**Background**

We rent out robot cells in which the robot rides on a linear track. The cells are moved, re-cabled and rebuilt several times a year by changing crews. The track motors get knocked, stand in dust and come back to our workshop between hires. We need an AC servo motor that drives the carriage through our existing gearbox, pinion and rack. Its drive stands in a separate cabinet.

**Goals**

- 10 N m lasting at 2,500 rpm (2.6 kW), and 30 N m for a few seconds.
- With the power off, the shaft holds at least 14 N m and moves no more than 2 degrees in all.
- The drive knows the shaft's angle within a turn as soon as it is switched on, and is warned of a hot winding.
- The shaft end bears 490 N across, at the middle of its length, together with 196 N along it. Bearings last 20,000 hours at rated speed under these loads.
- Our workshop can change the connectors, the angle sensor and the holding device without touching the winding or pulling a bearing.
- 3,000 motors a year.

**Constraints**

- Gearbox face: 130 mm square, pilot 110 h7 and 4 mm high, four M8 screws on a 145 mm circle.
- Gearbox input: a clamping hub for a plain shaft end 11 k6 x 25 mm, with its tip 41 mm ahead of the face.
- No more than 270 mm behind the face and 120 mm above the shaft axis. To the sides and below, the motor stays within the 130 mm square.
- No more than 14 kg, so that one fitter can lift it.
- Supply: three-phase 230 V from the drive, and 24 V DC, which may sag by 10 %. The drive reads the common types of angle sensor.
- Our cables end in MS plugs of shell size 20. Power arrives along the top from the gearbox side, feedback from above.
- Hall air up to 40 °C, no forced cooling, IP54.

---

**What has to fit behind a 130 mm face**

Three things compete for 270 mm of length: the part that makes torque, the device that holds the shaft, and the angle sensor. No fan is allowed, so heat leaves through the housing and the flange.

I start with the air gap. A fanless induction motor gives perhaps 10 kPa of shear. With a 64.5 mm rotor and a 106 mm stack, the longest I could fit, that is 2π x 0.03225² x 0.106 x 10,000 = 6.9 N m, which is too little. With neodymium magnets I count on 22 kPa, and an 80 mm stack gives 11.5 N m. So it is a permanent-magnet motor, with 12 slots and 8 poles.

From the front come bearing, stator, brake, rear bearing and resolver. The brake could sit between the front bearing and the stator, but then its disc could be reached only after drawing the rotor. Behind the stator it can leave with the rear plate. The motor ends 244 mm behind the face.

**Stator and rotor**

Separate teeth would take more copper, but they put joints in the iron. I choose a one-piece lamination of 0.5 mm M400-50A, 160 to a stack, wound by needle through 3.2 mm slot openings. Each tooth carries 34 turns of 1.25 mm wire, with four coils in series per phase. I estimate 1.2 N m per ampere, so the magnets induce 1.2 x 262 / √3 = 181 V between lines at 2,500 rpm. Whether 230 V also covers the winding's resistance and inductance, above all at peak current, has yet to be calculated. Rated torque needs about 9 A with losses, or 7.3 A/mm². Peak torque saturates the iron, and I expect up to 32 A.

The stack is 115.2 mm across and shrinks into a 115 mm bore. At 100 °C the aluminium outgrows it by 0.105 mm, less than the smallest interference of 0.125 mm, so it still grips. Heating the housing to 150 °C opens the bore by about 0.34 mm, more than the largest interference of 0.27 mm. A dog-point screw from below only clocks the stack on its way in.

The magnets sit in two rows, 7.5 degrees apart. Cogging repeats every 15 degrees, so the rows work against each other. One rotor lamination serves both: its key tab stands 3.75 degrees off, and the second row is turned over. A glass band holds the magnets and leaves 0.55 mm of running clearance.

**A slim shaft end and its bearings**

The gearbox fixes the 11 mm end. At 30 N m its shear is 16 x 30 / (π x 0.011³) = 115 MPa. The 490 N acts 14.5 mm ahead of the root and adds 54 MPa of bending. Together they make √(54² + 3 x 115²) = 206 MPa, or 330 MPa with a notch factor of 1.6 at the root's 2 mm fillet. Quenched and tempered 42CrMo4 bears about 400 MPa even in reversal. With the shoulder 25 mm behind the tip, the fillet would leave the clamping hub only 23 mm of plain shaft, so the shoulder stands 27 mm behind it.

The front bearing is a 6205, fixed both ways. It sees 490 x 215.5 / 171.5 = 616 N across. Along the shaft I add the 75 N of the rear wave spring to the 196 N. The equivalent load is 0.56 x 616 + 1.9 x 271 = 860 N, and (14,000 / 860)³ million turns are about 29,000 hours. The rear 6203 floats. An O-ring in its seat keeps the outer ring from creeping round in the aluminium.

**A brake that the rear bearing passes through**

The rear bearing is 40 mm across. If brake body, armature and disc all clear it, the brake comes off without a puller. I therefore build the brake round a 42 mm bore, with a 41.1 mm square in the disc.

Twelve springs, each pressed 4 mm at 19.2 N/mm, give 922 N. Two dry faces at a mean radius of 32 mm hold 2 x 922 x 0.032 x 0.28 = 16.5 N m. The lining is specified at a friction of 0.35 or more, so 0.28 already holds a reserve.

Spacer, armature and disc set the 0.2 mm gap, each within 0.02 mm, so it can reach 0.26 mm. There, with a hot coil of 0.375 mm wire and 10 % under voltage, I estimate 1,065 N of pull against 1,060 N from springs at their upper limit. Any wear of the lining would use that up, so I wind the coil from 0.425 mm wire, 530 turns in the same pocket. At equal heat that gives (0.425 / 0.375)² = 1.28 times the ampere-turns. But it draws 42 W cold, where the thinner wire would draw 26 W. I allow 25 K more for that, which adds 7 % to the resistance and leaves 1.28 / 1.07 = 1.2 times. The same pull then reaches across 1.2 x 0.26 = 0.31 mm, so even the widest new gap may wear by 0.05 mm. The disc is due for renewal when a 0.3 mm feeler enters the gap. Wire and potting are of class H, which bears 25 K more than class F.

**Sensor, leads and seals**

An encoder resolves more finely, but it puts electronics beside a warm brake in a motor that gets knocked. A two-pole resolver has only windings and is absolute within a turn. Its two screws sit in slots, for setting the zero. Three thermistors on the coil ends share its plug.

The phase leads run from a wiring ring, past the brake and up through a rubber-lined window into the power elbow. The power leads have slack there, so their crimp contacts click into the receptacle outside its port. The earth wire ends on a bare seat of the housing.

A 22 x 35 x 7 lip seal closes the shaft. Three O-rings close the frame and cover, and gaskets lie under the elbow and both receptacles.

**Making 3,000 a year**

The housing has one section all along, so it is extruded 6063-T6, then bored and milled. As a casting with 1 degree of draft it would change by 3 mm a side over its 174 mm. Its body is round between four lobes. The lobes hold the frame screws, and the round parts leave room for the M8 heads.

Flange, rear plate, cover and elbow are die-cast in A380 with ribs and pockets, and machined only at seats, faces and holes. The laminations are stamped, the tooth insulators moulded. The flat brake plates are laser-cut and ground, and the brake body is turned.

**Assembly and service**

The wound stator drops into the hot housing from the front. Brake and rear plate are joined on the bench and screwed on from behind. The rotor is built up with its bearings and the front flange. It slides in next, on a guide rod and with 24 V on the brake, and its rear bearing finds the seat before the hub reaches the disc. Resolver, cover and elbow follow.

To change the brake, the workshop takes off the cover, draws the brake's contacts from the power receptacle and frees the thermal pair from the resolver's socket. The rear plate then brings the brake out over the bearing.

**Check against the brief**

- Lasting 10 N m at 2,500 rpm: to be tested. The air gap gives 11.5 N m at the shear I assume; the winding's heat in 40 °C air without a fan decides, and needs a heat balance first.
- Peak 30 N m: the shaft bears it. Torque in saturated iron is to be tested.
- Holding 14 N m: met, 16.5 N m with nominal springs at a friction of 0.28. Springs 15 % weak on the specified 0.35 still hold 17.6 N m.
- Play of 2 degrees: about 0.6 at nominal sizes, from 0.1 mm on the hub and 0.15 mm on the spacers. Key play and tolerances add to it, so it is to be tested.
- Angle at switch-on and heat warning: met by resolver and thermistors.
- Shaft loads and 20,000 hours: met by rating, about 29,000 hours. Grease life is to be tested.
- Room: met behind the face (244 of 270 mm) and above the axis (105.3 of 120 mm). The flange, the widest part, is 130 ± 0.5 mm, so it needs a minus-only tolerance.
- Mass: met, about 12 kg of 14: stator 3.6, housing and castings 2.9, rotor 2.5, brake 1.7, the rest 1.
- Gearbox, cables and supply: pilot, holes and 25 mm of plain shaft match the gearbox, once the shaft's lower limit rises from 0 to the +0.001 mm of k6. The shells match the plugs; the buyer has yet to name their inserts and pin order. Whether 230 V is enough for the winding has yet to be calculated. Brake release at low voltage is to be tested; the estimate carries it to a gap of 0.31 mm. The brake coil's heat at rated load is to be tested too.
- Service: met for the connectors. Resolver and brake come off without a puller, but for both the thermal pair must first be freed from the resolver's socket, and that is to be tested.
- IP54 and knocks: to be tested.
- 3,000 a year: not shown until winding and stacking times are worked out.

Two weak spots remain. The brake's release margin may cover only 0.05 mm of lining wear, so this brake is for holding and not for routine stops. Stops in a power cut stay open until their number and wear are known. And the plain 11 mm end asks the gearbox's clamp for 30 / 0.0055 = 5,450 N of friction at peak torque. I must ask the buyer for its rating at 11 mm; below 30 N m, the shaft end and hub must change.

design.py (build123d, millimetres) builds the pieces and their assembly, and ends with product, the parts list, where each made piece names the folder of its shop programs. Its other words: bodies: what moves as one, the first standing still; joins: how the copies of a body hold; joints: a tree, each at 0 in the pose drawn; after: joints that move first; stops: copies that meet at the end of a range; springs: their two ends; cables: drawn only; order: each copy with the way it comes from, and how far; show: about six seconds of the product at work; stands: false if it is held, hung or bolted down; mounted: what a wall, door or bench holds; part_of: the larger machine; in_place: wound, tied or threaded where it sits; yearly: how many are made in a year; spec: the ratings, loads, sizes and flows of such a product; drives: what moves each axis; tools: tool points with their payload; tolerances: datums, sizes and fits that matter, by piece. Part 1 of 3:

FILE: design.py
"""Flange-mounted AC servo motor for a robot track: 12 slots, 8 poles, holding brake and resolver."""

import math

from build123d import *


# Pieces on the shaft line have their z along the shaft, toward its free end, and their y up.
# Names that end in _X are stations along the shaft, from the flange face.

# Shop sizes
STOCK = 0.5  # left on castings where they are machined
DRAFT = 1  # outer walls of castings
CORE_DRAFT = 2  # their pockets, ribs and bosses
CAST_R, FLOOR_R = 1.2, 0.8
CORE_STOCK = 0.2  # left at the mouth of cored holes
LEAD_IN = 0.5
SPIGOT_PLAY = 0.03
CLEAR = {4: 4.5, 6: 6.6}
PITCH = {3: 0.5, 4: 0.7, 5: 0.8, 6: 1}
CORD, GLAND_W, GLAND_DEPTH = 2, 2.65, 1.55  # O-rings and their grooves
CORD_LEAD = (0.6, 1.3)  # across and along the cone that takes an O-ring into its bore
GASKET_T, GASKET_SEATED = 1, 0.8

# Front flange: pilot 110 h7 and four M8 holes on a 145 circle, the usual 130 servo flange
FLANGE_W, FLANGE_T, FLANGE_R = 130, 14, 20
PILOT_D, PILOT_H = 110, 4
MOUNT_PCD, MOUNT_D, MOUNT_SPOT_D, MOUNT_SPOT_DEPTH = 145, 9, 15, 0.5
NOTCH_W, NOTCH_DEPTH = 15, 9.5
FLANGE_WEB_Z, WEB_T = -2, 4
PILOT_WALL, SEAL_BOSS_D, HUB_D = 3.5, 43, 62
RIB_T, BOSS_D, POCKET_WALL, PIP_D = 3.5, 10, 2.5, 3.5
SPIGOT_H, SPIGOT_WALL, GLAND_AT = 6.5, 4.5, 2.2
AXIS_Z = FLANGE_W / 2

# Housing
HOUSING_L, HOUSING_W, BODY_D = 174, 129, 124
LOBE_W, LOBE_BEVEL, LOBE_DROP = 83, 5.5, 1.8
GROOVE_W, GROOVE_FIRST, GROOVE_PITCH, GROOVE_DEPTHS = 3.6, 17, 5.7, (3.5, 6, 8)
TIE_AT, TIE_DEPTH = (35.5, 56.5), 16  # one M6 frame screw in each lobe, at both ends
HOUSING_BORE, REGISTER_DEPTH = 112, 7.5
WINDOW_X, WINDOW_L, WINDOW_W, WINDOW_R = -158.5, 25, 19, 5.5  # lead window under the elbow
EARTH_X, EARTH_SEAT_W, EARTH_SEAT_L, EARTH_SEAT_DEPTH = -130, 10, 10, 0.3  # bare milled seat of the earth lug
HOUSING_X = -FLANGE_T
PLATE_X = HOUSING_X - HOUSING_L

# Rear plate and cover
PLATE_T = 9
COVER_X = PLATE_X - PLATE_T
COVER_L, COVER_D, COVER_R, COVER_TAPER, COVER_BLEND = 47, 94, 10, 3, 2
RIM_D, RIM_T = 119, 7
COVER_PCD, COVER_SPOT_D, COVER_SPOT_DEPTH, COVER_THREAD = 109, 8, 1, 7.2
PEDESTAL_W, PEDESTAL_H, PEDESTAL_R = 39.5, 64.5, 3
COVER_WALL, COVER_SEAT_D, COVER_SEAT_H, COVER_SEAT_WALL, COVER_GLAND_AT = 2.5, 100, 4.7, 3.6, 0.8
POST_WALL, RIM_POCKET_SPAN = 2.9, 74
WIRE_HOLE_D, WIRE_HOLE_R, WIRE_HOLE_ANGLE = 8, 39, 118  # way of the thermal pair
FEEDBACK_X = COVER_X - RIM_T - PEDESTAL_W / 2

# Power elbow, from the foot of its front face
ELBOW_X, ELBOW_L, ELBOW_W, ELBOW_H = -119.5, 56, 40, 40
ELBOW_ROOF_L, ELBOW_BEVEL, ELBOW_HEAD_L, ELBOW_FOOT_T = 31, 5.5, 9, 2.7
ELBOW_SCREW_XS, ELBOW_SCREW_Y, RECESS_W = (-21.5, -52), 15.5, 8
ELBOW_WALL, ELBOW_FRONT_T, ELBOW_POST_L, ELBOW_THREAD = 2.5, 4, 8.8, 7.1
PAD_Y, PAD_L, PAD_PLAY = 12, 7, 0.3  # bare pads under its screws stop the gasket's squeeze and earth it
SLEEVE_T, SLEEVE_L, SLEEVE_PLAY, EARTH_OPENING = 1.2, 9.5, 0.2, (21, 15)  # the gasket's sleeve lines the lead window
ELBOW_Z = AXIS_Z + HOUSING_W / 2 + GASKET_SEATED

# Receptacles: MS3102 shell size 20, thread 1 1/4-18 UNEF
SHELL_D, SHELL_L, SHELL_PITCH, SHELL_TURNS = 31.75, 19, 1.41, 11
SHELL_FLANGE, SHELL_FLANGE_T, SHELL_HOLES, SHELL_THREAD = 38.1, 2.4, 29.4, 6
SHELL_BORE, BARREL_D, BARREL_L, CUP_L, PORT_D = 27.5, 28.6, 8, 6, 29.5  # rear barrel of 1 1/8 inch and its panel hole

# Stator
STATOR_D, STATOR_BORE = 115, 66
SHRINK = 0.2  # the housing outgrows the stack by 0.105 at 100 C, so it still grips there; it is heated to 150 C to take the stack
SHEET_T, SHEETS = 0.5, 160
STACK_L = SHEET_T * SHEETS
STACK_X = -39
STACK_END_X = STACK_X - STACK_L
STACK_MID_X = STACK_X - STACK_L / 2
SLOTS, STATOR_TURN = 12, 7.5
TOOTH_W, SLOT_TOP, SLOT_FLOOR, SLOT_OPENING, SLOT_R = 9, 35, 51.5, 3.2, 0.5
NEEDLE_LANE = 3  # stays free between the two coils of a slot, for the winder's needle of 2.6
PEG_D, PEG_Y, PEG_L, WELD_NOTCH_D, INSULATOR_PLAY = 2.5, 53.8, 3, 2, 0.2
DOG_D, DOG_L, DOG_SCREW_L, DOG_WAY_W, DOG_WAY_R, DOG_PLAY = 4, 1.75, 8, 4.2, 56, 0.2  # ISO 4028 M6: it clocks the stack on its way in
LINER_T, LINER_R, LINER_OVER, LINER_LIP = 0.35, 0.3, 3, 3.1  # the lips lap the wedge: over 3 of creepage there and at both ends
WEDGE_T, BARRIER_T = 0.6, 0.8
WEDGE_TOP = SLOT_TOP + LINER_T
COIL_TOP, COIL_FLOOR = WEDGE_TOP + WEDGE_T, SLOT_FLOOR - 3 * LINER_T
SADDLE_H, SADDLE_R, CHEEK_T, INNER_CHEEK, OUTER_CHEEK, CAP_FOOT = 4, 1, 1.5, (14, 9), (22, 12.5), (10, 55.5, 1.5)
COIL_ENDS, WIRE_D, TAIL_R = (8, 10.5), 1.25, 46  # three layers at the tooth's tip, five at its root
RING_D, RING_BORE, RING_T, TAIL_HOLE = 108, 68, 1.6, 1.5
RING_X = STACK_END_X - OUTER_CHEEK[1]
LEAD_R, LEAD_HOLE, PHASE_ANGLES = 51.7, 2, (82, 90, 98)
RING_NOTCH_W, RING_NOTCH_R, RING_NOTCH_ANGLE = 5, 49.5, 142.5  # the thermal pair passes the ring here
PTC_TEETH, PTC_R, PTC_SIZE = (2, 3, 4), 40.5, (8, 3.5, 2.5)

# Rotor
POLES, SKEW = 8, 7.5
CORE_D, CORE_BORE, CORE_PLAY, ROTOR_D = 56.4, 32, 0.06, 64.5
MAGNET_SPAN, MAGNET_EDGE, GLUE_GAP, BAND_T = 42, 1.3, 0.05, 0.2
SPACER_RIB_W, SPACER_RIB_H, TAB_W, TAB_R = 1.2, 0.8, 7.9, 13.3
BALANCE_D, BALANCE_T, BALANCE_PRESS, BALANCE_PCD, BALANCE_HOLE = 62, 5, 0.07, 48, 4

# Bearings and seal
FRONT_BEARING, REAR_BEARING = (25, 52, 15), (17, 40, 12)  # 6205 and 6203, 2RS C3, 150 C grease: bore, outside, width
RING_WALL = 0.16  # of their rings, as a share of outside less bore
FRONT_BEARING_X, REAR_BEARING_X = -8, -181  # their front faces
FRONT_SHOULDER_X = FRONT_BEARING_X - FRONT_BEARING[2]
SEAL_D, SEAL_OD, SEAL_W = 22, 35, 7
SEAL_STOP_D, SEAL_STOP_T, RELIEF_D = 30, 1.5, 44
RETAINER_D, RETAINER_T, RETAINER_PCD, RETAINER_NIP = 72, 4.76, 63, 0.2
SEAL_RING, SEAL_RING_SPOT_D = (8, 4.2, 1), 9  # DIN 7603 A under the retainer's screws: outside, bore, thickness
WAVE_OD, WAVE_ID, WAVE_T, WAVE_H = 39.6, 33.2, 0.5, 1.8  # free height 3.55, 43 N/mm
WAVE_X = REAR_BEARING_X - REAR_BEARING[2] - WAVE_H
CREEP_RING_X, CREEP_GLAND_DEPTH = REAR_BEARING_X - REAR_BEARING[2] / 2, 1.7  # an O-ring keeps the floating outer ring from creeping round
CLIP_T, CLIP_GROOVE_D, CLIP_GROOVE_W = 1.2, 23.9, 1.3  # DIN 471 for 25

# Brake: twelve springs of 77 N on two dry faces at radius 32 hold 16 N m at a friction of 0.28; the lining has 0.35 or more.
# The rear bearing passes through disc, armature and body, so the brake comes and goes with the rear plate.
BRAKE_X, BRAKE_D, BRAKE_BORE, BRAKE_L = -181.5, 96, 42, 26
BRAKE_PILOT_D, BRAKE_PILOT_H, BRAKE_PILOT_PLAY = 50, 2.5, 0.1
POCKET_ID, POCKET_OD, POCKET_DEPTH = 59, 74, 19
BRAKE_PCD, BRAKE_TURN, BRAKE_THREAD = 84, 30, 11
BRAKE_LEAD_D, BRAKE_LEAD_X = 5, -167.5
LEAD_SLEEVE = (4.9, 3.5, 13)  # lines the leads' hole: outside, bore, length
PIN_D, PIN_L, PIN_WALL, PIN_DEPTH, PIN_HOLE_D = 3, 12, 0.6, 6, 4.5  # ISO 8752: it clocks the brake's leads to the window
LIFT, ARMATURE_T, DISC_T, PRESSURE_T, PRESSURE_BORE = 0.2, 6, 7, 4.5, 53
DISC_D, DISC_PLAY, DISC_CORNER, DISC_STOCK = 76, 0.1, 6, 0.3
POST_D, POST_BORE, POST_PLAY, SUNK_HEAD_D = 7, 4.3, 0.15, 9
SPRINGS, SPRING_D, SPRING_WIRE, SPRING_COILS, SPRING_FREE, SPRING_POCKET_D, SPRING_POCKET = 12, 7.5, 1.4, 9, 23.2, 8, 19
BRAKE_HUB_X, BRAKE_HUB_L, BRAKE_HUB_D, BRAKE_HUB_FLATS, BRAKE_HUB_BORE, HUB_LEAD_IN = -128, 20, 50, 41, 25, 1
KEY_W, KEY_H, KEY_L, KEY_DEPTH, HUB_KEY_DEPTH = 8, 7, 18, 4, 3.3  # DIN 6885 A
POLE_X = BRAKE_X + BRAKE_L
POST_L = LIFT + ARMATURE_T + DISC_T
KEY_X = BRAKE_HUB_X - BRAKE_HUB_L / 2

# Resolver, size 21
RESOLVER_D, RESOLVER_L, RESOLVER_ROTOR_D, RESOLVER_BORE, RESOLVER_GAP = 52, 26, 30, 12, 0.4
RESOLVER_PILOT_H, RESOLVER_EAR_T, RESOLVER_PCD, RESOLVER_THREAD = 3, 3, 64, 8.1
RESOLVER_SEAT_X = COVER_X - COVER_SEAT_H
RESOLVER_X = RESOLVER_SEAT_X + RESOLVER_PILOT_H - 0.3
SHIM_D, SHIM_T = 18, 1
TAIL_KEY_W, TAIL_KEY_L, TAIL_KEY_DEPTH, RESOLVER_KEY_DEPTH = 4, 10, 2.5, 1.8  # DIN 6885 A, in line with the laminations' tabs
TAIL_KEY_X = RESOLVER_X - 1.5 - TAIL_KEY_L / 2
PLUG_W, PLUG_T, PLUG_L, PLUG_DEPTH, PLUG_PITCH, PLUG_PLAY = 10, 5.5, 11, 6, 2, 0.1  # eight poles in two rows
SOCKET_X, SOCKET_R, SOCKET_L, SOCKET_WALL = -222, 30, 11, 1.2  # its mouth, under the resolver and toward the rear
BARB_W, BARB_H, BARB_AT, LATCH_T = 3, 0.6, 2.5, 0.7

# Shaft: a plain end 11 k6 x 25 for the gearbox's clamping hub
TIP_X, STUB_D, STUB_L = 41, 11, 25
STUB_FILLET = 2
SHOULDER_D, COLLAR_D, COLLAR_L = 31, 37, 3
K5, SLIP = 0.01, 0.02  # on bearing journals; off the seats of hubs
UNDERCUT = 0.25  # grinding reliefs, as wide as the circlip grooves
TAB_WAY_DEPTH, TAIL_THREAD, CENTRE_D = 3, 11, (3, 6.5)
TAIL_X = RESOLVER_X - RESOLVER_L + 1

# Small bought parts
GROMMET_D, GROMMET_BORE, GROMMET_PANEL, GROMMET_LIP, GROMMET_SEAT_D = 12, 5, 1.5, 1.8, 13
RESOLVER_LOOP_R, THERMAL_LOOP_R = 34, 40.5  # slack of the leads under the cover
LUG_T, LUG_REACH, LUG_TUBE, LUG_TURN = 1.6, 14, 4.2, 160
LOCK_T = {4: 0.9, 6: 1.6}  # DIN 127 B
CLAMP_D, CLAMP_T = 15, 2  # DIN 7349 for M5
SERRATED = (7, 4.3, 0.5)  # safety washer S4: outside, bore, thickness


def polar(radius, angle):
    return radius * math.cos(math.radians(angle)), radius * math.sin(math.radians(angle))


def turned(point, angle):
    c, s = polar(1, angle)
    return point[0] * c - point[1] * s, point[0] * s + point[1] * c


def mirrored(points):
    """The same points across the y axis, in reverse order."""
    return [(-p[0], *p[1:]) for p in points[::-1]]


def circle_of(diameter, count, start=0):
    return [polar(diameter / 2, start + 360 * k / count) for k in range(count)]


def lean(height, angle=CORE_DRAFT):
    return height * math.tan(math.radians(angle))


TIE_POINTS = [turned(TIE_AT, 90 * k) for k in range(4)]
MOUNT_POINTS = circle_of(MOUNT_PCD, 4, 45)
RETAINER_POINTS = circle_of(RETAINER_PCD, 4, 45)
COVER_POINTS = circle_of(COVER_PCD, 4, 45)
BRAKE_POINTS = circle_of(BRAKE_PCD, 3, BRAKE_TURN)
SPRING_POINTS = circle_of(BRAKE_PCD, SPRINGS, 180 / SPRINGS)
PIN_POINT = polar(BRAKE_PCD / 2, 90)
RESOLVER_POINTS = circle_of(RESOLVER_PCD, 2)
WIRE_POINT = polar(WIRE_HOLE_R, WIRE_HOLE_ANGLE)
BALANCE_POINTS = circle_of(BALANCE_PCD, POLES)
SHELL_POINTS = [(a * SHELL_HOLES / 2, b * SHELL_HOLES / 2) for a, b in ((1, 1), (-1, 1), (-1, -1), (1, -1))]
ELBOW_POINTS = [(x, side * ELBOW_SCREW_Y) for x in ELBOW_SCREW_XS for side in (-1, 1)]
TOOTH_TURNS = [STATOR_TURN + 360 * k / SLOTS for k in range(SLOTS)]
TAIL_POINTS = [polar(TAIL_R, 90 + side * 90 / SLOTS) for side in (-1, 1)]
PLUG_PINS = [((1.5 - k // 2) * PLUG_PITCH, (0.5 - k % 2) * PLUG_PITCH) for k in range(8)]
POWER_PINS = [(0, 0), *circle_of(14, 6, 90)]
FEEDBACK_PINS = [(0, 0), *circle_of(10, 5, 90), *circle_of(20, 11, 90)]


def outline(points, plane=Plane.XY):
    """A face through the points; a third number rounds that corner."""
    with BuildSketch() as sketch:
        with BuildLine():
            Polyline(*[p[:2] for p in points], close=True)
        make_face()
        for x, y, radius in (p for p in points if len(p) == 3):
            fillet(sketch.vertices().sort_by_distance((x, y, 0))[0], radius)
    return plane * sketch.sketch.face()


def section(points):
    """Half a section through the z axis, from (radius, z)."""
    return outline(points, Plane.XZ)


def drill_depth(size, thread):
    return thread + 2 * PITCH[size]


def tapped(size, depth):
    """A blind tapped hole below z = 0, with the tap drill's run-out and point."""
    r, deep = (size - PITCH[size]) / 2, drill_depth(size, depth)
    with BuildPart() as hole:
        revolve(section([(0, 0), (size / 2, 0), (size / 2, -depth), (r, -depth), (r, -deep), (0, -deep - 0.6 * r)]), Axis.Z)
    return hole.part


def core_pin(drill, depth):
    """The tapered pin, below z = 0, that cores a hole for this drill."""
    with BuildPart() as pin:
        with BuildSketch():
            Circle(drill / 2 - CORE_STOCK)
        extrude(amount=-depth, taper=CORE_DRAFT)
    return pin.part


def pocket(plan, floor, depth):
    """A cored pocket that opens upward from its floor."""
    with BuildPart() as core:
        extrude(Plane.XY.offset(floor) * plan, depth, dir=(0, 0, 1), taper=-CORE_DRAFT)
        fillet(core.edges().group_by(Axis.Z)[0], FLOOR_R)
    return core.part


def spigot(diameter, root, height, gland_at, way):
    """A turned spigot from its root to its end: O-ring groove and lead-in. way: along z, 1 or -1."""
    r = (diameter - SPIGOT_PLAY) / 2
    floor = diameter / 2 - GLAND_DEPTH
    steps = [(r, 0), (r, gland_at), (floor, gland_at), (floor, gland_at + GLAND_W), (r, gland_at + GLAND_W), (r, height - LEAD_IN), (r - LEAD_IN, height)]
    return [(radius, root + way * z) for radius, z in steps]


def frame_outline():
    """Four bevelled lobes on the round body."""
    side, half = HOUSING_W / 2, LOBE_W / 2
    with BuildSketch() as sketch:
        Circle(BODY_D / 2)
        with PolarLocations(0, 4):
            add(outline([(0, -half), (side - LOBE_DROP, -half, 1), (side, LOBE_BEVEL - half), (side, half - LOBE_BEVEL), (side - LOBE_DROP, half, 1), (0, half)]))
        fillet([v for v in sketch.vertices() if abs(math.hypot(v.X, v.Y) - BODY_D / 2) < 0.01 and min(abs(v.X), abs(v.Y)) > half - 0.01], 1.5)
    return sketch.sketch


def housing_section():
    with BuildSketch() as sketch:
        add(frame_outline())
        for k, depth in enumerate(GROOVE_DEPTHS):
            with GridLocations(HOUSING_W, 2 * (GROOVE_FIRST + k * GROOVE_PITCH), 2, 2):
                RectangleRounded(2 * depth, GROOVE_W, 1, mode=Mode.SUBTRACT)
        fillet([v for v in sketch.vertices() if abs(v.X) > HOUSING_W / 2 - 0.01 and abs(v.Y) < LOBE_W / 2 - LOBE_BEVEL - 1], 0.5)
        Circle(HOUSING_BORE / 2, mode=Mode.SUBTRACT)
    return sketch.sketch


def housing_bore(depth):
    """A register from an end face inward, with the O-ring's lead-in."""
    r = STATOR_D / 2
    return [(r + CORD_LEAD[0], 0), (r, -CORD_LEAD[1]), (r, -depth), (HOUSING_BORE / 2 - 1, -depth)]


def make_housing():
    top = Plane((0, HOUSING_W / 2, -HOUSING_X), x_dir=(0, 0, 1), z_dir=(0, 1, 0))
    with BuildPart() as housing:
        extrude(housing_section(), -HOUSING_L, dir=(0, 0, 1))
        front, rear = housing_bore(HOUSING_X - STACK_END_X), housing_bore(REGISTER_DEPTH)
        revolve(section([*front, (front[-1][0], 0)]), Axis.Z, mode=Mode.SUBTRACT)
        revolve(section([(r, -HOUSING_L - z) for r, z in (*rear, (rear[-1][0], 0))]), Axis.Z, mode=Mode.SUBTRACT)
        with Locations(*TIE_POINTS), Locations(Pos(), Location((0, 0, -HOUSING_L), (180, 0, 0))):
            add(tapped(6, TIE_DEPTH), mode=Mode.SUBTRACT)
        with BuildSketch(top):
            with Locations((WINDOW_X, 0)):
                RectangleRounded(WINDOW_L, WINDOW_W, WINDOW_R)
            with Locations((EARTH_X, 0)):
                Circle(2)
        extrude(amount=-HOUSING_W / 4, mode=Mode.SUBTRACT)
        with BuildSketch(top):
            with Locations(Location((EARTH_X, 0), LUG_TURN)), Locations((EARTH_SEAT_L / 2, 0)):
                SlotCenterToCenter(EARTH_SEAT_L, EARTH_SEAT_W)
        extrude(amount=-EARTH_SEAT_DEPTH, mode=Mode.SUBTRACT)
        with Locations(*[top * Pos(ELBOW_X + x, y) for x, y in ELBOW_POINTS]):
            add(tapped(4, ELBOW_THREAD), mode=Mode.SUBTRACT)
        with BuildSketch(Plane.XZ):  # M6 from below, for the stator's set screw
            with Locations((0, STACK_MID_X - HOUSING_X)):
                Circle(3)
        extrude(amount=HOUSING_W, mode=Mode.SUBTRACT)
    return housing.part


SEAL_STOP_Z = PILOT_H - SEAL_W - 0.3
FLANGE_HUB_Z = FRONT_SHOULDER_X + RETAINER_NIP
FLANGE_PARTING = -FLANGE_T - STOCK


def flange_pockets():
    """One quarter of the pockets that thin the plate from its mounting face."""
    edge, rib, notch = FLANGE_W / 2 - RIB_T, RIB_T / 2, NOTCH_W / 2 + POCKET_WALL
    with BuildSketch() as plan:
        for (x0, x1), (y0, y1) in (((rib, TIE_AT[0] - notch), (0, edge)), ((TIE_AT[0] + rib, edge), (rib, TIE_AT[1] - notch))):
            with Locations(((x0 + x1) / 2, (y0 + y1) / 2)):
                Rectangle(x1 - x0, y1 - y0)
        Circle(PILOT_D / 2 + 2, mode=Mode.SUBTRACT)
        with Locations(MOUNT_POINTS[0]):
            Circle(MOUNT_D / 2 + RIB_T, mode=Mode.SUBTRACT)
        fillet(plan.vertices(), CAST_R)
        with Locations((TIE_AT[0] + notch + PIP_D / 2 + 1, edge - PIP_D / 2)):
            Circle(PIP_D / 2)
    return pocket(plan.sketch, -NOTCH_DEPTH, NOTCH_DEPTH + 1)


def flange_casting():
    """Square plate, sunk web, ribbed bearing hub and spigot ring, with stock on the turned faces."""
    top, back, end, hub_end = PILOT_H + STOCK, FLANGE_WEB_Z - WEB_T, FLANGE_PARTING - SPIGOT_H, FLANGE_HUB_Z - STOCK
    pilot, ring, hub = PILOT_D / 2, STATOR_D / 2, HUB_D / 2
    seat, relief, stop, seal = (d / 2 - STOCK for d in (FRONT_BEARING[1], RELIEF_D, SEAL_STOP_D, SEAL_OD))
    stop_back, shoulder = SEAL_STOP_Z - SEAL_STOP_T - STOCK, FRONT_BEARING_X - STOCK
    with BuildPart() as casting:
        with BuildSketch(Plane.XY.offset(FLANGE_PARTING)):
            RectangleRounded(FLANGE_W, FLANGE_W, FLANGE_R)
        extrude(amount=FLANGE_T + 2 * STOCK, taper=DRAFT)
        Cylinder(pilot, 4 * FLANGE_T, mode=Mode.SUBTRACT)
        revolve(section([
            (seal + 0.1, top), (SEAL_BOSS_D / 2, top), (SEAL_BOSS_D / 2 + 0.5, FLANGE_WEB_Z, CAST_R),
            (pilot - PILOT_WALL - 0.5, FLANGE_WEB_Z, CAST_R), (pilot - PILOT_WALL, top), (pilot + STOCK, top), (pilot + STOCK + 0.2, STOCK),
            (ring + STOCK + 0.3, FLANGE_PARTING), (ring + STOCK, end), (ring - SPIGOT_WALL, end), (ring - SPIGOT_WALL - lean(back - end), back, CAST_R),
            (hub + lean(back - hub_end), back, CAST_R), (hub, hub_end), (seat + 0.2, hub_end), (seat - 0.3, shoulder, FLOOR_R),
            (relief, shoulder), (relief - 0.3, stop_back, FLOOR_R), (stop, stop_back), (stop - 0.3, SEAL_STOP_Z + STOCK), (seal - 0.3, SEAL_STOP_Z + STOCK, FLOOR_R),
        ]), Axis.Z)
        inside = Plane((0, 0, back + 1), x_dir=(1, 0, 0), z_dir=(0, 0, -1))
        with BuildSketch(inside):
            with PolarLocations((hub + ring - SPIGOT_WALL) / 2, 8):
                Rectangle(ring - SPIGOT_WALL - hub + 4, RIB_T)
        extrude(amount=FLANGE_T + back + 3, taper=CORE_DRAFT)
        with BuildSketch(inside):
            with Locations(*RETAINER_POINTS):
                Circle(BOSS_D / 2)
        extrude(amount=back + 1 - hub_end, taper=CORE_DRAFT)
        with BuildSketch(Plane.XY.offset(-NOTCH_DEPTH)):  # the frame screws sink into notches that open to the sides
            with PolarLocations(0, 4), Locations((TIE_AT[0], TIE_AT[1] + NOTCH_W / 2)):
                SlotCenterToCenter(NOTCH_W, NOTCH_W, rotation=90)
        extrude(amount=NOTCH_DEPTH + 1, taper=-CORE_DRAFT, mode=Mode.SUBTRACT)
        with PolarLocations(0, 4):
            add(flange_pockets(), mode=Mode.SUBTRACT)
        with Locations(*[(x, y, STOCK) for x, y in MOUNT_POINTS]):
            add(core_pin(MOUNT_D, FLANGE_T + 2 * STOCK), mode=Mode.SUBTRACT)
        with Locations(*[Location((x, y, hub_end), (180, 0, 0)) for x, y in RETAINER_POINTS]):
            add(core_pin(CLEAR[4], FLANGE_WEB_Z - hub_end), mode=Mode.SUBTRACT)
    return casting.part


FLANGE_SPIGOT = spigot(STATOR_D, -FLANGE_T, SPIGOT_H, GLAND_AT, -1)
FLANGE_PILOT = [(PILOT_D / 2, 0), (PILOT_D / 2, PILOT_H - LEAD_IN), (PILOT_D / 2 - LEAD_IN, PILOT_H)]
FLANGE_SEAL_BORE = [(SEAL_OD / 2 + 0.3, PILOT_H), (SEAL_OD / 2, PILOT_H - 1), (SEAL_OD / 2, SEAL_STOP_Z), (SEAL_STOP_D / 2, SEAL_STOP_Z)]
FLANGE_BEARING_BORE = [
    (FRONT_BEARING[1] / 2 + LEAD_IN, FLANGE_HUB_Z), (FRONT_BEARING[1] / 2, FLANGE_HUB_Z + LEAD_IN), (FRONT_BEARING[1] / 2, FRONT_BEARING_X),
    (RELIEF_D / 2, FRONT_BEARING_X), (RELIEF_D / 2, SEAL_STOP_Z - SEAL_STOP_T), (SEAL_STOP_D / 2, SEAL_STOP_Z - SEAL_STOP_T),
]


def make_front_flange():
    clear, between = FLANGE_W, (HUB_D + STATOR_D) / 4
    with BuildPart() as flange:
        add(flange_casting())
        kept = [(clear, -FLANGE_T), *FLANGE_SPIGOT, (between, FLANGE_SPIGOT[-1][1]), (between, FLANGE_HUB_Z), *FLANGE_BEARING_BORE, *FLANGE_SEAL_BORE[::-1], *FLANGE_PILOT[::-1], (clear, 0)]
        revolve(section(kept), Axis.Z, mode=Mode.INTERSECT)
        for points, d in ((MOUNT_POINTS, MOUNT_D), (TIE_POINTS, CLEAR[6]), (RETAINER_POINTS, CLEAR[4])):
            with Locations(*points):
                Hole(d / 2)
        with Locations(*[(x, y, -FLANGE_T) for x, y in MOUNT_POINTS]):
            Cylinder(MOUNT_SPOT_D / 2, 2 * MOUNT_SPOT_DEPTH, mode=Mode.SUBTRACT)
        with Locations(*[(x, y, FLANGE_WEB_Z) for x, y in RETAINER_POINTS]):
            Cylinder(SEAL_RING_SPOT_D / 2, 2 * SEAL_RING[2], mode=Mode.SUBTRACT)
    return flange.part


# The rear plate's z = 0 is its face on the housing.
BRAKE_SEAT_Z = BRAKE_X - PLATE_X
NOSE_Z = BRAKE_SEAT_Z + BRAKE_PILOT_H - 0.3
WAVE_Z = WAVE_X - PLATE_X
RESOLVER_SEAT_Z = RESOLVER_SEAT_X - PLATE_X
RESOLVER_FLOOR_Z = RESOLVER_SEAT_Z + RESOLVER_PILOT_H
PLATE_HOLE_D = 32  # round the shaft
PLATE_SPIGOT = spigot(STATOR_D, 0, SPIGOT_H, GLAND_AT, 1)
PLATE_COVER_SEAT = spigot(COVER_SEAT_D, -PLATE_T, COVER_SEAT_H, COVER_GLAND_AT, -1)
NOSE_R = (BRAKE_PILOT_D - BRAKE_PILOT_PLAY) / 2
PLATE_NOSE = [(NOSE_R, BRAKE_SEAT_Z), (NOSE_R, NOSE_Z - LEAD_IN), (NOSE_R - LEAD_IN, NOSE_Z)]
PLATE_BEARING_BORE = [
    ((REAR_BEARING[1] + SLIP) / 2 + LEAD_IN, NOSE_Z), ((REAR_BEARING[1] + SLIP) / 2, NOSE_Z - LEAD_IN), ((REAR_BEARING[1] + SLIP) / 2, WAVE_Z),
    (PLATE_HOLE_D / 2, WAVE_Z), (PLATE_HOLE_D / 2, RESOLVER_FLOOR_Z),
]
CREEP_GLAND_D, CREEP_GLAND_Z = REAR_BEARING[1] + 2 * CREEP_GLAND_DEPTH, CREEP_RING_X - PLATE_X
PLATE_RESOLVER_BORE = [(RESOLVER_D / 2 + LEAD_IN, RESOLVER_SEAT_Z), (RESOLVER_D / 2, RESOLVER_SEAT_Z + LEAD_IN), (RESOLVER_D / 2, RESOLVER_FLOOR_Z)]


def lobe_pocket():
    """The hollow of one lobe, which the housing covers."""
    with BuildSketch() as plan:
        Rectangle(LOBE_W - 2 * POCKET_WALL - 1, HOUSING_W / 2 - RIB_T, align=(Align.CENTER, Align.MIN))
        Circle(STATOR_D / 2 + 1, mode=Mode.SUBTRACT)
        with Locations(TIE_AT):
            Circle(CLEAR[6] / 2 + POCKET_WALL, mode=Mode.SUBTRACT)
        fillet(plan.vertices(), 1)
    return pocket(plan.sketch, WEB_T - PLATE_T, PLATE_T - WEB_T + STOCK)


def plate_leads():
    """The pins that core the four tapped holes for the cover and the two for the resolver."""
    with BuildPart() as pins:
        for points, z in ((COVER_POINTS, -PLATE_T), (RESOLVER_POINTS, RESOLVER_SEAT_Z)):
            with Locations(*[Location((x, y, z - STOCK), (180, 0, 0)) for x, y in points]):
                add(core_pin(4 - PITCH[4], COVER_THREAD + 1))
    return pins.part


def rear_plate_casting():
    """Plate with a spigot on each side, ribbed bearing hub and screw bosses, with stock on the turned faces."""
    back, web, top, end = -PLATE_T - STOCK, WEB_T - PLATE_T, SPIGOT_H + STOCK, RESOLVER_SEAT_Z - STOCK
    ring, lip, hub, seat_z = STATOR_D / 2, COVER_SEAT_D / 2, BRAKE_PILOT_D / 2 + STOCK, BRAKE_SEAT_Z + STOCK
    seat, hole, pilot = (d / 2 - STOCK for d in (REAR_BEARING[1], PLATE_HOLE_D, RESOLVER_D))
    collar = RESOLVER_D / 2 + POCKET_WALL
    ear, ear_tip = BOSS_D / 2 - 0.7, (RESOLVER_PCD + BOSS_D) / 2 - 0.7
    with BuildPart() as casting:
        extrude(Plane.XY.offset(STOCK) * frame_outline(), -PLATE_T - 2 * STOCK, taper=DRAFT)
        Cylinder(ring - 2, 4 * PLATE_T, mode=Mode.SUBTRACT)
        revolve(section([
            (seat + 0.2, NOSE_Z + STOCK), (hub - 0.2, NOSE_Z + STOCK),
            (hub + 0.3, web, CAST_R), (ring - SPIGOT_WALL - lean(top - web), web, CAST_R), (ring - SPIGOT_WALL, top),
            (ring + STOCK, top), (ring + STOCK + 0.3, STOCK), (ring, back), (lip + STOCK + 0.2, back, FLOOR_R), (lip + STOCK, end),
            (lip - COVER_SEAT_WALL + 0.3, end), (lip - COVER_SEAT_WALL, -PLATE_T, FLOOR_R), (collar + 0.3, -PLATE_T, FLOOR_R), (collar, end),
            (pilot + 0.1, end), (pilot - 0.2, RESOLVER_FLOOR_Z - STOCK, FLOOR_R), (hole - 0.3, RESOLVER_FLOOR_Z - STOCK), (hole, WAVE_Z + STOCK),
            (seat - 0.4, WAVE_Z + STOCK, FLOOR_R),
        ]), Axis.Z)
        inside = Plane.XY.offset(web - 1)
        with BuildSketch(inside):
            with PolarLocations((hub + ring - SPIGOT_WALL) / 2, 6, BRAKE_TURN):
                Rectangle(ring - SPIGOT_WALL - hub + 4, RIB_T)
        extrude(amount=PLATE_T, taper=CORE_DRAFT)
        with BuildSketch(inside):
            with Locations(*BRAKE_POINTS, PIN_POINT):
                Circle(BOSS_D / 2)
        extrude(amount=seat_z - web + 1, taper=CORE_DRAFT)
        with BuildSketch(inside):
            with Locations(*COVER_POINTS):
                Circle(BOSS_D / 2 - 1)
        extrude(amount=STOCK - web + 2, taper=CORE_DRAFT)
        for start, height, root in ((web - 1, RIB_T + 1, hub - 1.5), (1 - PLATE_T, end + PLATE_T - 1, collar - 1.5)):  # the resolver's bosses, on both sides of the web
            with BuildSketch(Plane.XY.offset(start)):
                with PolarLocations(0, 2):
                    add(outline([(root, -ear), (ear_tip, -ear, ear - 1), (ear_tip, ear, ear - 1), (root, ear)]))
            extrude(amount=height, dir=(0, 0, 1), taper=CORE_DRAFT)
        revolve(section([(ring + STOCK + 0.3, STOCK), (ring + STOCK, top), (ring + 3, top), (ring + 3, STOCK)]), Axis.Z, mode=Mode.SUBTRACT)
        with PolarLocations(0, 4):
            add(lobe_pocket(), mode=Mode.SUBTRACT)
        for points, d, z in ((TIE_POINTS, CLEAR[6], STOCK), (BRAKE_POINTS, CLEAR[4], seat_z), ([WIRE_POINT], WIRE_HOLE_D, web)):
            with Locations(*[(x, y, z) for x, y in points]):
                add(core_pin(d, z - back), mode=Mode.SUBTRACT)
        with Locations((*PIN_POINT, seat_z)):
            add(core_pin(PIN_HOLE_D, PIN_L - PIN_DEPTH + 2), mode=Mode.SUBTRACT)
        add(plate_leads(), mode=Mode.SUBTRACT)
    return casting.part


def make_rear_plate():
    clear = HOUSING_W
    with BuildPart() as plate:
        add(rear_plate_casting())
        kept = [
            (clear, 0), *PLATE_SPIGOT, *PLATE_NOSE, *PLATE_BEARING_BORE,
            *PLATE_RESOLVER_BORE[::-1], *PLATE_COVER_SEAT[::-1], (clear, -PLATE_T),
        ]
        revolve(section(kept), Axis.Z, mode=Mode.INTERSECT)
        with Locations((0, 0, CREEP_GLAND_Z)):
            Cylinder(CREEP_GLAND_D / 2, GLAND_W, mode=Mode.SUBTRACT)
        for points, d in ((TIE_POINTS, CLEAR[6]), (BRAKE_POINTS, CLEAR[4])):
            with Locations(*points):
                Hole(d / 2)
        for points, z, depth in ((COVER_POINTS, -PLATE_T, COVER_THREAD), (RESOLVER_POINTS, RESOLVER_SEAT_Z, RESOLVER_THREAD)):
            with Locations(*[Location((x, y, z), (180, 0, 0)) for x, y in points]):
                add(tapped(4, depth), mode=Mode.SUBTRACT)
        with Locations(Location((*WIRE_POINT, -PLATE_T), (180, 0, 0))):
            CounterBoreHole(WIRE_HOLE_D / 2, GROMMET_SEAT_D / 2, WEB_T - GROMMET_PANEL, WEB_T + 1)
    return plate.part


COVER_SEAT_DEPTH = COVER_SEAT_H + 0.2
PEDESTAL_TOP = Plane((0, PEDESTAL_H, FEEDBACK_X - COVER_X), x_dir=(1, 0, 0), z_dir=(0, 1, 0))
COVER_BORE = [(COVER_SEAT_D / 2 + CORD_LEAD[0], 0), (COVER_SEAT_D / 2, -CORD_LEAD[1]), (COVER_SEAT_D / 2, -COVER_SEAT_DEPTH), (COVER_D / 2 - COVER_WALL - 1, -COVER_SEAT_DEPTH)]


def cover_room():
    """The inside of the cup, as cast."""
    r, seat, step, floor = COVER_D / 2 - COVER_WALL, COVER_SEAT_D / 2 - STOCK, STOCK - COVER_SEAT_DEPTH, COVER_WALL - COVER_L
    with BuildPart() as room:
        revolve(section([
            (0, STOCK), (seat + 0.1, STOCK), (seat - 0.2, step), (r + lean(RIM_T + step, COVER_TAPER), step),
            (r - lean(-floor - RIM_T, COVER_TAPER), floor, COVER_R - COVER_WALL), (0, floor),
        ]), Axis.Z)
    return room.part


def cover_port():
    """The way from the feedback receptacle into the cup, round four screw posts."""
    depth, post = PEDESTAL_H / 2, PEDESTAL_W - SHELL_HOLES + 2 * POST_WALL
    with BuildPart() as port:
        with BuildSketch(-PEDESTAL_TOP.offset(STOCK)):
            RectangleRounded(PEDESTAL_W - 2 * COVER_WALL - 1, PEDESTAL_W - 2 * COVER_WALL - 1, CAST_R)
        extrude(amount=depth, taper=DRAFT)
        with BuildSketch(PEDESTAL_TOP.offset(STOCK - depth)):
            with GridLocations(PEDESTAL_W, PEDESTAL_W, 2, 2):
                RectangleRounded(post + 2 * lean(depth, DRAFT), post + 2 * lean(depth, DRAFT), POST_WALL)
        extrude(amount=depth + 1, taper=DRAFT, mode=Mode.SUBTRACT)
    return port.part


def rim_pockets():
    """Four grooves in the rim's face, between the screws."""
    inner, outer = COVER_SEAT_D / 2 + POCKET_WALL, RIM_D / 2 - POCKET_WALL
    with BuildSketch() as plan:
        with PolarLocations(0, 4):
            SlotArc(Edge.make_circle((inner + outer) / 2, start_angle=-RIM_POCKET_SPAN / 2, end_angle=RIM_POCKET_SPAN / 2), outer - inner)
    return pocket(plan.sketch, COVER_WALL - RIM_T, RIM_T - COVER_WALL + STOCK)


def cover_casting():
    """Cup with its rim and the pedestal of the feedback receptacle."""
    r, half = COVER_D / 2, PEDESTAL_W / 2
    with BuildPart() as casting:
        revolve(section([(0, -RIM_T), (r, -RIM_T), (r - lean(COVER_L - RIM_T, COVER_TAPER), -COVER_L, COVER_R), (0, -COVER_L)]), Axis.Z)
        front, rear = -RIM_T, -RIM_T - PEDESTAL_W
        slim = half - lean(PEDESTAL_W, DRAFT)
        plan = [(half, front), (-half, front), (-slim, rear, PEDESTAL_R), (slim, rear, PEDESTAL_R)]
        extrude(outline(plan, Plane.XZ.offset(-r / 2)), PEDESTAL_H + STOCK - r / 2, dir=(0, 1, 0))
        fillet(casting.edges().filter_by(GeomType.HYPERBOLA), COVER_BLEND)
        root = [(r, -RIM_T, COVER_BLEND), (r - lean(2 * COVER_BLEND, COVER_TAPER), -RIM_T - 2 * COVER_BLEND), (0, -RIM_T - 2 * COVER_BLEND)]
        revolve(section([(0, STOCK), (RIM_D / 2 - lean(RIM_T + STOCK), STOCK), (RIM_D / 2, -RIM_T), *root]), Axis.Z)
        add([cover_room(), cover_port(), rim_pockets()], mode=Mode.SUBTRACT)
    return casting.part


def make_rear_cover():
    with BuildPart() as cover:
        add(cover_casting())
        revolve(section([(RIM_D, 0), *COVER_BORE, (COVER_BORE[-1][0], 1), (RIM_D, 1)]), Axis.Z, mode=Mode.SUBTRACT)
        split(bisect_by=PEDESTAL_TOP, keep=Keep.BOTTOM)
        with Locations(*[Location((x, y, -RIM_T), (180, 0, 0)) for x, y in COVER_POINTS]):
            CounterBoreHole(CLEAR[4] / 2, COVER_SPOT_D / 2, COVER_SPOT_DEPTH, RIM_T + 1)
        with Locations(*[PEDESTAL_TOP * Pos(point) for point in SHELL_POINTS]):
            add(tapped(3, SHELL_THREAD), mode=Mode.SUBTRACT)
    return cover.part


ELBOW_FACE = Plane((0, 0, ELBOW_H / 2), x_dir=(0, 1, 0), z_dir=(1, 0, 0))
ELBOW_NECK = ELBOW_SCREW_Y - RECESS_W / 2 - ELBOW_WALL
ELBOW_PARTING = -GASKET_SEATED - STOCK
PAD_SPANS = [(ELBOW_SCREW_XS[0] + PAD_L / 2, ELBOW_SCREW_XS[0] - PAD_L / 2), (ELBOW_SCREW_XS[1] + PAD_L / 2, -ELBOW_L)]  # front and rear edges


def elbow_hood(inset):
    """All that lies under the elbow's roof, sloped back and bevels, set in by a wall's thickness."""
    top, side = ELBOW_H - inset, ELBOW_W / 2 - lean(ELBOW_H, DRAFT) - ELBOW_BEVEL - inset * math.tan(math.pi / 8)
    ridge = Vector(-ELBOW_ROOF_L + inset * math.tan(math.pi / 8), 0, top)
    back = Vector(-1, 0, 1).normalized()
    with BuildPart() as hood:
        Box(3 * ELBOW_L, 2 * ELBOW_W, 2 * top)
        split(bisect_by=Plane(ridge, z_dir=back), keep=Keep.BOTTOM)
        for way in (-1, 1):
            for normal in (Vector(0, 0, 1), back):
                split(bisect_by=Plane(ridge + Vector(0, way * side, 0), z_dir=normal + Vector(0, way, 0)), keep=Keep.BOTTOM)
    return hood.part


def elbow_room():
    """The lead chamber, open below; it narrows between the posts of the receptacle's screws and between the screw recesses."""
    wide, reach = ELBOW_W / 2 - ELBOW_WALL, RECESS_W / 2 + ELBOW_WALL
    middle, rear = ELBOW_SCREW_XS
    bays = (
        (-ELBOW_FRONT_T, middle + reach + 1, SHELL_HOLES / 2 - POST_WALL), (-ELBOW_POST_L, middle + reach, wide),
        (middle - reach, rear + reach, wide), (-ELBOW_FRONT_T - 1, ELBOW_WALL - ELBOW_L, ELBOW_NECK),
    )
    with BuildPart() as room:
        for front, back, half in bays:
            with BuildSketch(Plane.XY.offset(ELBOW_PARTING)):
                with Locations(((front + back) / 2, 0)):
                    RectangleRounded(front - back, 2 * half, ELBOW_WALL)
            extrude(amount=ELBOW_H, taper=1.5)
        add(elbow_hood(ELBOW_WALL), mode=Mode.INTERSECT)
    return room.part


def elbow_port():
    """The way for the power receptacle's barrel; it has the panel hole's size where the barrel ends."""
    with BuildPart() as port:
        with BuildSketch(ELBOW_FACE.offset(2)):
            Circle(PORT_D / 2 + lean(BARREL_L + 2))
        extrude(amount=-2 - ELBOW_POST_L - 2, taper=CORE_DRAFT)
    return port.part


def elbow_casting():
    """Bevelled hood with a square head for the receptacle and four screw recesses."""
    shoulder = ELBOW_HEAD_L + ELBOW_BEVEL
    with BuildPart() as head:
        extrude(outline([(5, -2), (5, ELBOW_H), (-ELBOW_HEAD_L, ELBOW_H), (-shoulder - 2, ELBOW_H - ELBOW_BEVEL - 2), (-shoulder - 2, -2)], Plane.XZ), ELBOW_W, both=True)
        add(elbow_hood(0))
    with BuildPart() as casting:
        front = STOCK + lean(ELBOW_H, DRAFT)
        with BuildSketch(Plane.XY.offset(ELBOW_PARTING)):
            with Locations(((front - ELBOW_L) / 2, 0)):
                Rectangle(ELBOW_L + front, ELBOW_W)
        extrude(amount=ELBOW_H + 2, taper=DRAFT)
        add(head.part, mode=Mode.INTERSECT)
        with BuildSketch(Plane.XY.offset(ELBOW_FOOT_T)):
            for way in (-1, 1):
                with Locations((ELBOW_SCREW_XS[0], way * (ELBOW_SCREW_Y + RECESS_W / 2))):
                    SlotCenterToCenter(RECESS_W, RECESS_W, rotation=90)
                with Locations((ELBOW_SCREW_XS[1] - RECESS_W / 2, way * (ELBOW_SCREW_Y + RECESS_W / 2))):
                    RectangleRounded(2 * RECESS_W, 2 * RECESS_W, RECESS_W / 2 - 1)
        extrude(amount=ELBOW_H, taper=-DRAFT, mode=Mode.SUBTRACT)
        add(elbow_room(), mode=Mode.SUBTRACT)
        add(elbow_port(), mode=Mode.SUBTRACT)
    return casting.part


def elbow_pads(play=0):
    """The plan of the four pads, which run out at the foot's sides."""
    with BuildSketch() as pads:
        for front, back in PAD_SPANS:
            with Locations(((front + back) / 2, 0)), GridLocations(0, ELBOW_W, 1, 2):
                Rectangle(front - back + 2 * play, ELBOW_W - 2 * PAD_Y + 2 * play)
    return pads.sketch


def make_power_elbow():
    with BuildPart() as elbow:
        add(elbow_casting())
        split(bisect_by=Plane.XY.offset(-GASKET_SEATED), keep=Keep.TOP)
        split(bisect_by=ELBOW_FACE, keep=Keep.BOTTOM)
        with BuildSketch():  # the gasket's seat
            Rectangle(3 * ELBOW_L, 2 * ELBOW_W)
            add(elbow_pads(), mode=Mode.SUBTRACT)
        extrude(amount=-GASKET_SEATED, mode=Mode.SUBTRACT)
        with Locations(*ELBOW_POINTS):
            Cylinder(CLEAR[4] / 2, 2 * ELBOW_FOOT_T + 1, mode=Mode.SUBTRACT)
        with Locations(*[ELBOW_FACE * Pos(point) for point in SHELL_POINTS]):
            add(tapped(3, SHELL_THREAD), mode=Mode.SUBTRACT)
    return elbow.part


def make_elbow_gasket():
    """A sheet, notched round the pads and open over the earth lug, with a sleeve that hangs into the lead window."""
    window, (earth_l, earth_w) = (WINDOW_X - ELBOW_X, 0), EARTH_OPENING
    with BuildPart() as gasket:
        with BuildSketch():
            Rectangle(ELBOW_L, ELBOW_W, align=(Align.MAX, Align.CENTER))
            add(elbow_pads(PAD_PLAY), mode=Mode.SUBTRACT)
            with Locations((-ELBOW_FRONT_T - earth_l / 2, 0)):
                RectangleRounded(earth_l, earth_w, 2, mode=Mode.SUBTRACT)
        extrude(amount=GASKET_T)
        with BuildSketch():
            with Locations(window):
                RectangleRounded(WINDOW_L - SLEEVE_PLAY, WINDOW_W - SLEEVE_PLAY, WINDOW_R)
        extrude(amount=-SLEEVE_L, taper=DRAFT)
        with BuildSketch(Plane.XY.offset(GASKET_T)):
            with Locations(window):
                RectangleRounded(WINDOW_L - 2 * SLEEVE_T, WINDOW_W - 2 * SLEEVE_T, WINDOW_R - SLEEVE_T)
        extrude(amount=-GASKET_T - SLEEVE_L, taper=DRAFT, mode=Mode.SUBTRACT)
    return gasket.part


CORE_SEAT_X = STACK_X + BALANCE_T
CORE_SEAT_END_X = STACK_END_X - BALANCE_T - 1
SEAL_TRACK_END_X = FRONT_BEARING_X + 3.2
RESOLVER_SHOULDER_X = RESOLVER_X + SHIM_T
STUB_ROOT_X = TIP_X - STUB_L - STUB_FILLET  # the fillet lies behind the plain length
CLIP_GROOVES = (FRONT_BEARING_X, BRAKE_HUB_X - BRAKE_HUB_L - CLIP_GROOVE_W)  # their rear flanks
# Ground seats: diameter, rear end, front end
STUB = (STUB_D, STUB_ROOT_X, TIP_X)
SEAL_TRACK = (SEAL_D, SEAL_TRACK_END_X, STUB_ROOT_X)
FRONT_JOURNAL = (FRONT_BEARING[0] + K5, FRONT_SHOULDER_X, SEAL_TRACK_END_X)
CORE_SEAT = (CORE_BORE - CORE_PLAY, CORE_SEAT_END_X, CORE_SEAT_X)
HUB_SEAT = (BRAKE_HUB_BORE - SLIP, REAR_BEARING_X, BRAKE_HUB_X)
REAR_JOURNAL = (REAR_BEARING[0] + K5, RESOLVER_SHOULDER_X, REAR_BEARING_X)
RESOLVER_SEAT = (RESOLVER_BORE - SLIP, TAIL_X, RESOLVER_SHOULDER_X)
TAB_WAY = (BRAKE_HUB_X, STACK_X - 0.5)  # centres of its two ends
RELIEFS = [(d, rear) for d, rear, _ in (SEAL_TRACK, FRONT_JOURNAL)] + [(d, front - CLIP_GROOVE_W) for d, _, front in (CORE_SEAT, HUB_SEAT, REAR_JOURNAL, RESOLVER_SEAT)]


def shaft_steps(stock=0):
    """The outline ahead of the collar and behind it, each from its end inward, with stock on the ground seats."""
    def step(seat, end, root, way, across=LEAD_IN, along=LEAD_IN):
        r = seat[0] / 2
        return [(r - across, seat[end]), (r + stock, seat[end] + way * along * (1 + stock / across)), (r + stock, seat[root])]

    collar_x = CORE_SEAT_X + COLLAR_L
    stub = step(STUB, 2, 1, -1)
    front = [
        *stub[:2], (*stub[2], STUB_FILLET), *step(SEAL_TRACK, 2, 1, -1, 1.2, 3), *step(FRONT_JOURNAL, 2, 1, -1),
        (SHOULDER_D / 2, FRONT_SHOULDER_X), (SHOULDER_D / 2, collar_x, 1), (COLLAR_D / 2, collar_x), (COLLAR_D / 2, CORE_SEAT_X),
    ]
    rear = [
        *step(RESOLVER_SEAT, 1, 2, 1), *step(REAR_JOURNAL, 1, 2, 1), *step(HUB_SEAT, 1, 2, 1, 1, 1),
        (SHOULDER_D / 2, BRAKE_HUB_X), (SHOULDER_D / 2, CORE_SEAT_END_X - 2), (CORE_SEAT[0] / 2 + stock, CORE_SEAT_END_X + 4 * stock), (CORE_SEAT[0] / 2 + stock, CORE_SEAT_X),
    ]
    return front, rear

def make_shaft():
    front, rear = shaft_steps()
    tip, tail = (d / 2 for d in CENTRE_D)
    with BuildPart() as shaft:
        revolve(section([(0, TIP_X - tip / math.tan(math.pi / 6)), (tip, TIP_X), *front, *rear[::-1], (tail, TAIL_X), (0, TAIL_X + tail / math.tan(math.pi / 6))]), Axis.Z)
        for floor, x in [(d - 2 * UNDERCUT, x) for d, x in RELIEFS] + [(CLIP_GROOVE_D, x) for x in CLIP_GROOVES]:
            revolve(section([(floor / 2, x), (COLLAR_D, x), (COLLAR_D, x + CLIP_GROOVE_W), (floor / 2, x + CLIP_GROOVE_W)]), Axis.Z, mode=Mode.SUBTRACT)
        with BuildSketch(Plane((0, BRAKE_HUB_BORE / 2 - KEY_DEPTH, KEY_X), x_dir=(0, 0, 1), z_dir=(0, 1, 0))):
            SlotOverall(KEY_L, KEY_W)
        with BuildSketch(Plane((0, RESOLVER_BORE / 2 - TAIL_KEY_DEPTH, TAIL_KEY_X), x_dir=(0, 0, 1), z_dir=(0, 1, 0))):
            SlotOverall(TAIL_KEY_L, TAIL_KEY_W)
        with BuildSketch(Plane((0, CORE_BORE / 2 - TAB_WAY_DEPTH, 0), x_dir=(0, 0, 1), z_dir=(0, 1, 0))):  # open to the rear, for the laminations' tabs
            with Locations((sum(TAB_WAY) / 2, 0)):
                SlotCenterToCenter(TAB_WAY[1] - TAB_WAY[0], KEY_W)
        extrude(amount=KEY_H, mode=Mode.SUBTRACT)
        with Locations(Location((0, 0, TAIL_X), (180, 0, 0))):
            add(tapped(5, TAIL_THREAD), mode=Mode.SUBTRACT)
    return shaft.part


def slot_point(x, y):
    """A slot lies about +y between parallel-sided teeth; x and y are measured on the tooth at its right."""
    return turned((-x, y), -180 / SLOTS)


def slot_ridge(y):
    return 0, y / math.cos(math.pi / SLOTS)


def floor_corner(inset):
    """Where the slot's flat floor meets its side, both set in by a thickness."""
    return slot_point(TOOTH_W / 2 + inset, SLOT_FLOOR - lean(inset, 45 + 90 / SLOTS))


def slot_outline():
    """The slot with its opening into the bore."""
    gap = SLOT_OPENING / 2
    lip = (gap, slot_ridge(SLOT_TOP)[1] - lean(gap, 180 / SLOTS), SLOT_R)
    half = [(gap, STATOR_BORE / 2 - 1), lip, *[(*slot_point(TOOTH_W / 2, y), SLOT_R) for y in (SLOT_TOP, SLOT_FLOOR)]]
    return [*half, *mirrored(half)]


PEG_POINTS = circle_of(2 * PEG_Y, SLOTS)
WELD_POINTS = circle_of(STATOR_D, SLOTS // 2, 90)
DOG_WAY = [(*turned((r, side * DOG_WAY_W / 2), 270 - STATOR_TURN), 0.3) for r, side in ((DOG_WAY_R, 1), (DOG_WAY_R, -1), (DOG_WAY_R + 3, -1), (DOG_WAY_R + 3, 1))]


def make_stator_lamination():
    with BuildPart() as lamination:
        with BuildSketch():
            Circle((STATOR_D + SHRINK) / 2)
            Circle(STATOR_BORE / 2, mode=Mode.SUBTRACT)
            with PolarLocations(0, SLOTS, 180 / SLOTS):
                add(outline(slot_outline()), mode=Mode.SUBTRACT)
            with Locations(*PEG_POINTS):
                Circle(PEG_D / 2, mode=Mode.SUBTRACT)
            with Locations(*WELD_POINTS):  # the stack's weld seams lie sunk in these
                Circle(WELD_NOTCH_D / 2, mode=Mode.SUBTRACT)
            add(outline(DOG_WAY), mode=Mode.SUBTRACT)
        extrude(amount=SHEET_T)
    return lamination.part


LINER_L = STACK_L + 2 * LINER_OVER


def liner_section():
    """A channel on the slot's floor and sides, with lips that turn in behind the tooth tips."""
    def skin(inset, radius):
        top = SLOT_TOP + inset
        half = [slot_point(TOOTH_W / 2 + LINER_LIP, top), (*slot_point(TOOTH_W / 2 + inset, top), radius), (*floor_corner(inset), radius)]
        return [*half, *mirrored(half)]

    return outline([*skin(0, LINER_R + LINER_T), *skin(LINER_T, LINER_R)[::-1]])


def make_slot_liner():
    with BuildPart() as liner:
        extrude(liner_section(), LINER_L / 2, both=True)
    return liner.part


def wedge_corners():
    edge, stem = TOOTH_W / 2 + LINER_T + LINER_R, BARRIER_T / 2
    root = (stem, slot_ridge(COIL_TOP)[1] - lean(stem, 180 / SLOTS))
    half = [slot_point(edge, WEDGE_TOP), slot_point(edge, COIL_TOP), root, (stem, floor_corner(LINER_T + 0.1)[1])]
    return [slot_ridge(WEDGE_TOP), *half, *mirrored(half)]


def make_slot_wedge():
    """Its head lies on the liner's lips and shuts the slot; its stem stands in the needle's lane and parts the two phases."""
    with BuildPart() as wedge:
        extrude(outline(wedge_corners()), LINER_L / 2, both=True)
    return wedge.part


def saddle_hollow():
    with BuildPart() as hollow:
        with BuildSketch():
            with Locations((0, (SLOT_TOP + SLOT_FLOOR) / 2)):
                RectangleRounded(TOOTH_W - INSULATOR_PLAY - 2 * CHEEK_T, SLOT_FLOOR - SLOT_TOP - 1, FLOOR_R)
        extrude(amount=SADDLE_H - CHEEK_T, taper=CORE_DRAFT)
    return hollow.part


def make_tooth_insulator():
    """A hollow saddle on the tooth's end between two cheeks, pegged into the yoke."""
    half, (foot_w, foot_y, foot_t) = (TOOTH_W - INSULATOR_PLAY) / 2, CAP_FOOT
    with BuildPart() as insulator:
        saddle = [(-half, 0), (half, 0), (half - 0.1, SADDLE_H, SADDLE_R), (0.1 - half, SADDLE_H, SADDLE_R)]
        extrude(outline(saddle, Plane.XZ.offset(0.5 - SLOT_TOP)), SLOT_FLOOR - SLOT_TOP + 1, dir=(0, 1, 0))
        for (width, height), y in ((INNER_CHEEK, SLOT_TOP - CHEEK_T / 2), (OUTER_CHEEK, SLOT_FLOOR + CHEEK_T / 2)):
            with BuildSketch():
                with Locations((0, y)):
                    Rectangle(width, CHEEK_T)
            extrude(amount=height, taper=0.75)
        with BuildSketch():
            with Locations((0, (SLOT_FLOOR + 0.5 + foot_y) / 2)):
                Rectangle(foot_w, foot_y - SLOT_FLOOR - 0.5)
        extrude(amount=foot_t, taper=CORE_DRAFT)
        with BuildSketch():
            with Locations((0, PEG_Y)):
                Circle((PEG_D - INSULATOR_PLAY) / 2)
        extrude(amount=-PEG_L, taper=DRAFT)
        add(saddle_hollow(), mode=Mode.SUBTRACT)
    return insulator.part


COIL_SLOPE = math.degrees(math.atan2(COIL_ENDS[1] - COIL_ENDS[0], COIL_FLOOR - COIL_TOP))
PTC_SEAT = Pos(0, PTC_R, -COIL_ENDS[0] - lean(PTC_R - COIL_TOP, COIL_SLOPE)) * Rot(-COIL_SLOPE, 0, 0)  # from the stack's rear end


def make_coil():
    """34 turns on one tooth, where 38 would fit, with both ends standing up toward the wiring ring; turns and resin as one body"""
    with BuildPart() as coil:
        for y, end in zip((COIL_TOP, COIL_FLOOR), COIL_ENDS):
            with BuildSketch(Plane.XZ.offset(-y)):
                half = lean(y, 180 / SLOTS) - NEEDLE_LANE / 2 / math.cos(math.pi / SLOTS)
                RectangleRounded(2 * half, STACK_L + 2 * end, end - SADDLE_H + SADDLE_R)
        loft()
        for side in (-1, 1):
            floor = Vector(*polar(1, 90 + side * 180 / SLOTS))
            split(bisect_by=Plane(floor * floor_corner(2 * LINER_T)[1], z_dir=floor), keep=Keep.BOTTOM)
        with BuildSketch(Plane.XZ):
            RectangleRounded(TOOTH_W + 2 * LINER_T, STACK_L + 2 * SADDLE_H, SADDLE_R)
        extrude(amount=-STATOR_D, mode=Mode.SUBTRACT)
        with BuildSketch(Plane.XY.offset(-STACK_L / 2 - SADDLE_H - 2)):
            with Locations(*TAIL_POINTS):
                Circle(WIRE_D / 2)
        extrude(amount=SADDLE_H - OUTER_CHEEK[1] - RING_T + 1)
    return coil.part


def make_thermistor():
    """A bead in its insulating sleeve."""
    length, width, height = PTC_SIZE
    with BuildPart() as bead:
        with BuildSketch():
            SlotOverall(length, width)
        extrude(amount=-height)
        fillet(bead.faces().sort_by(Axis.Z)[0].edges(), 0.8)
    return bead.part
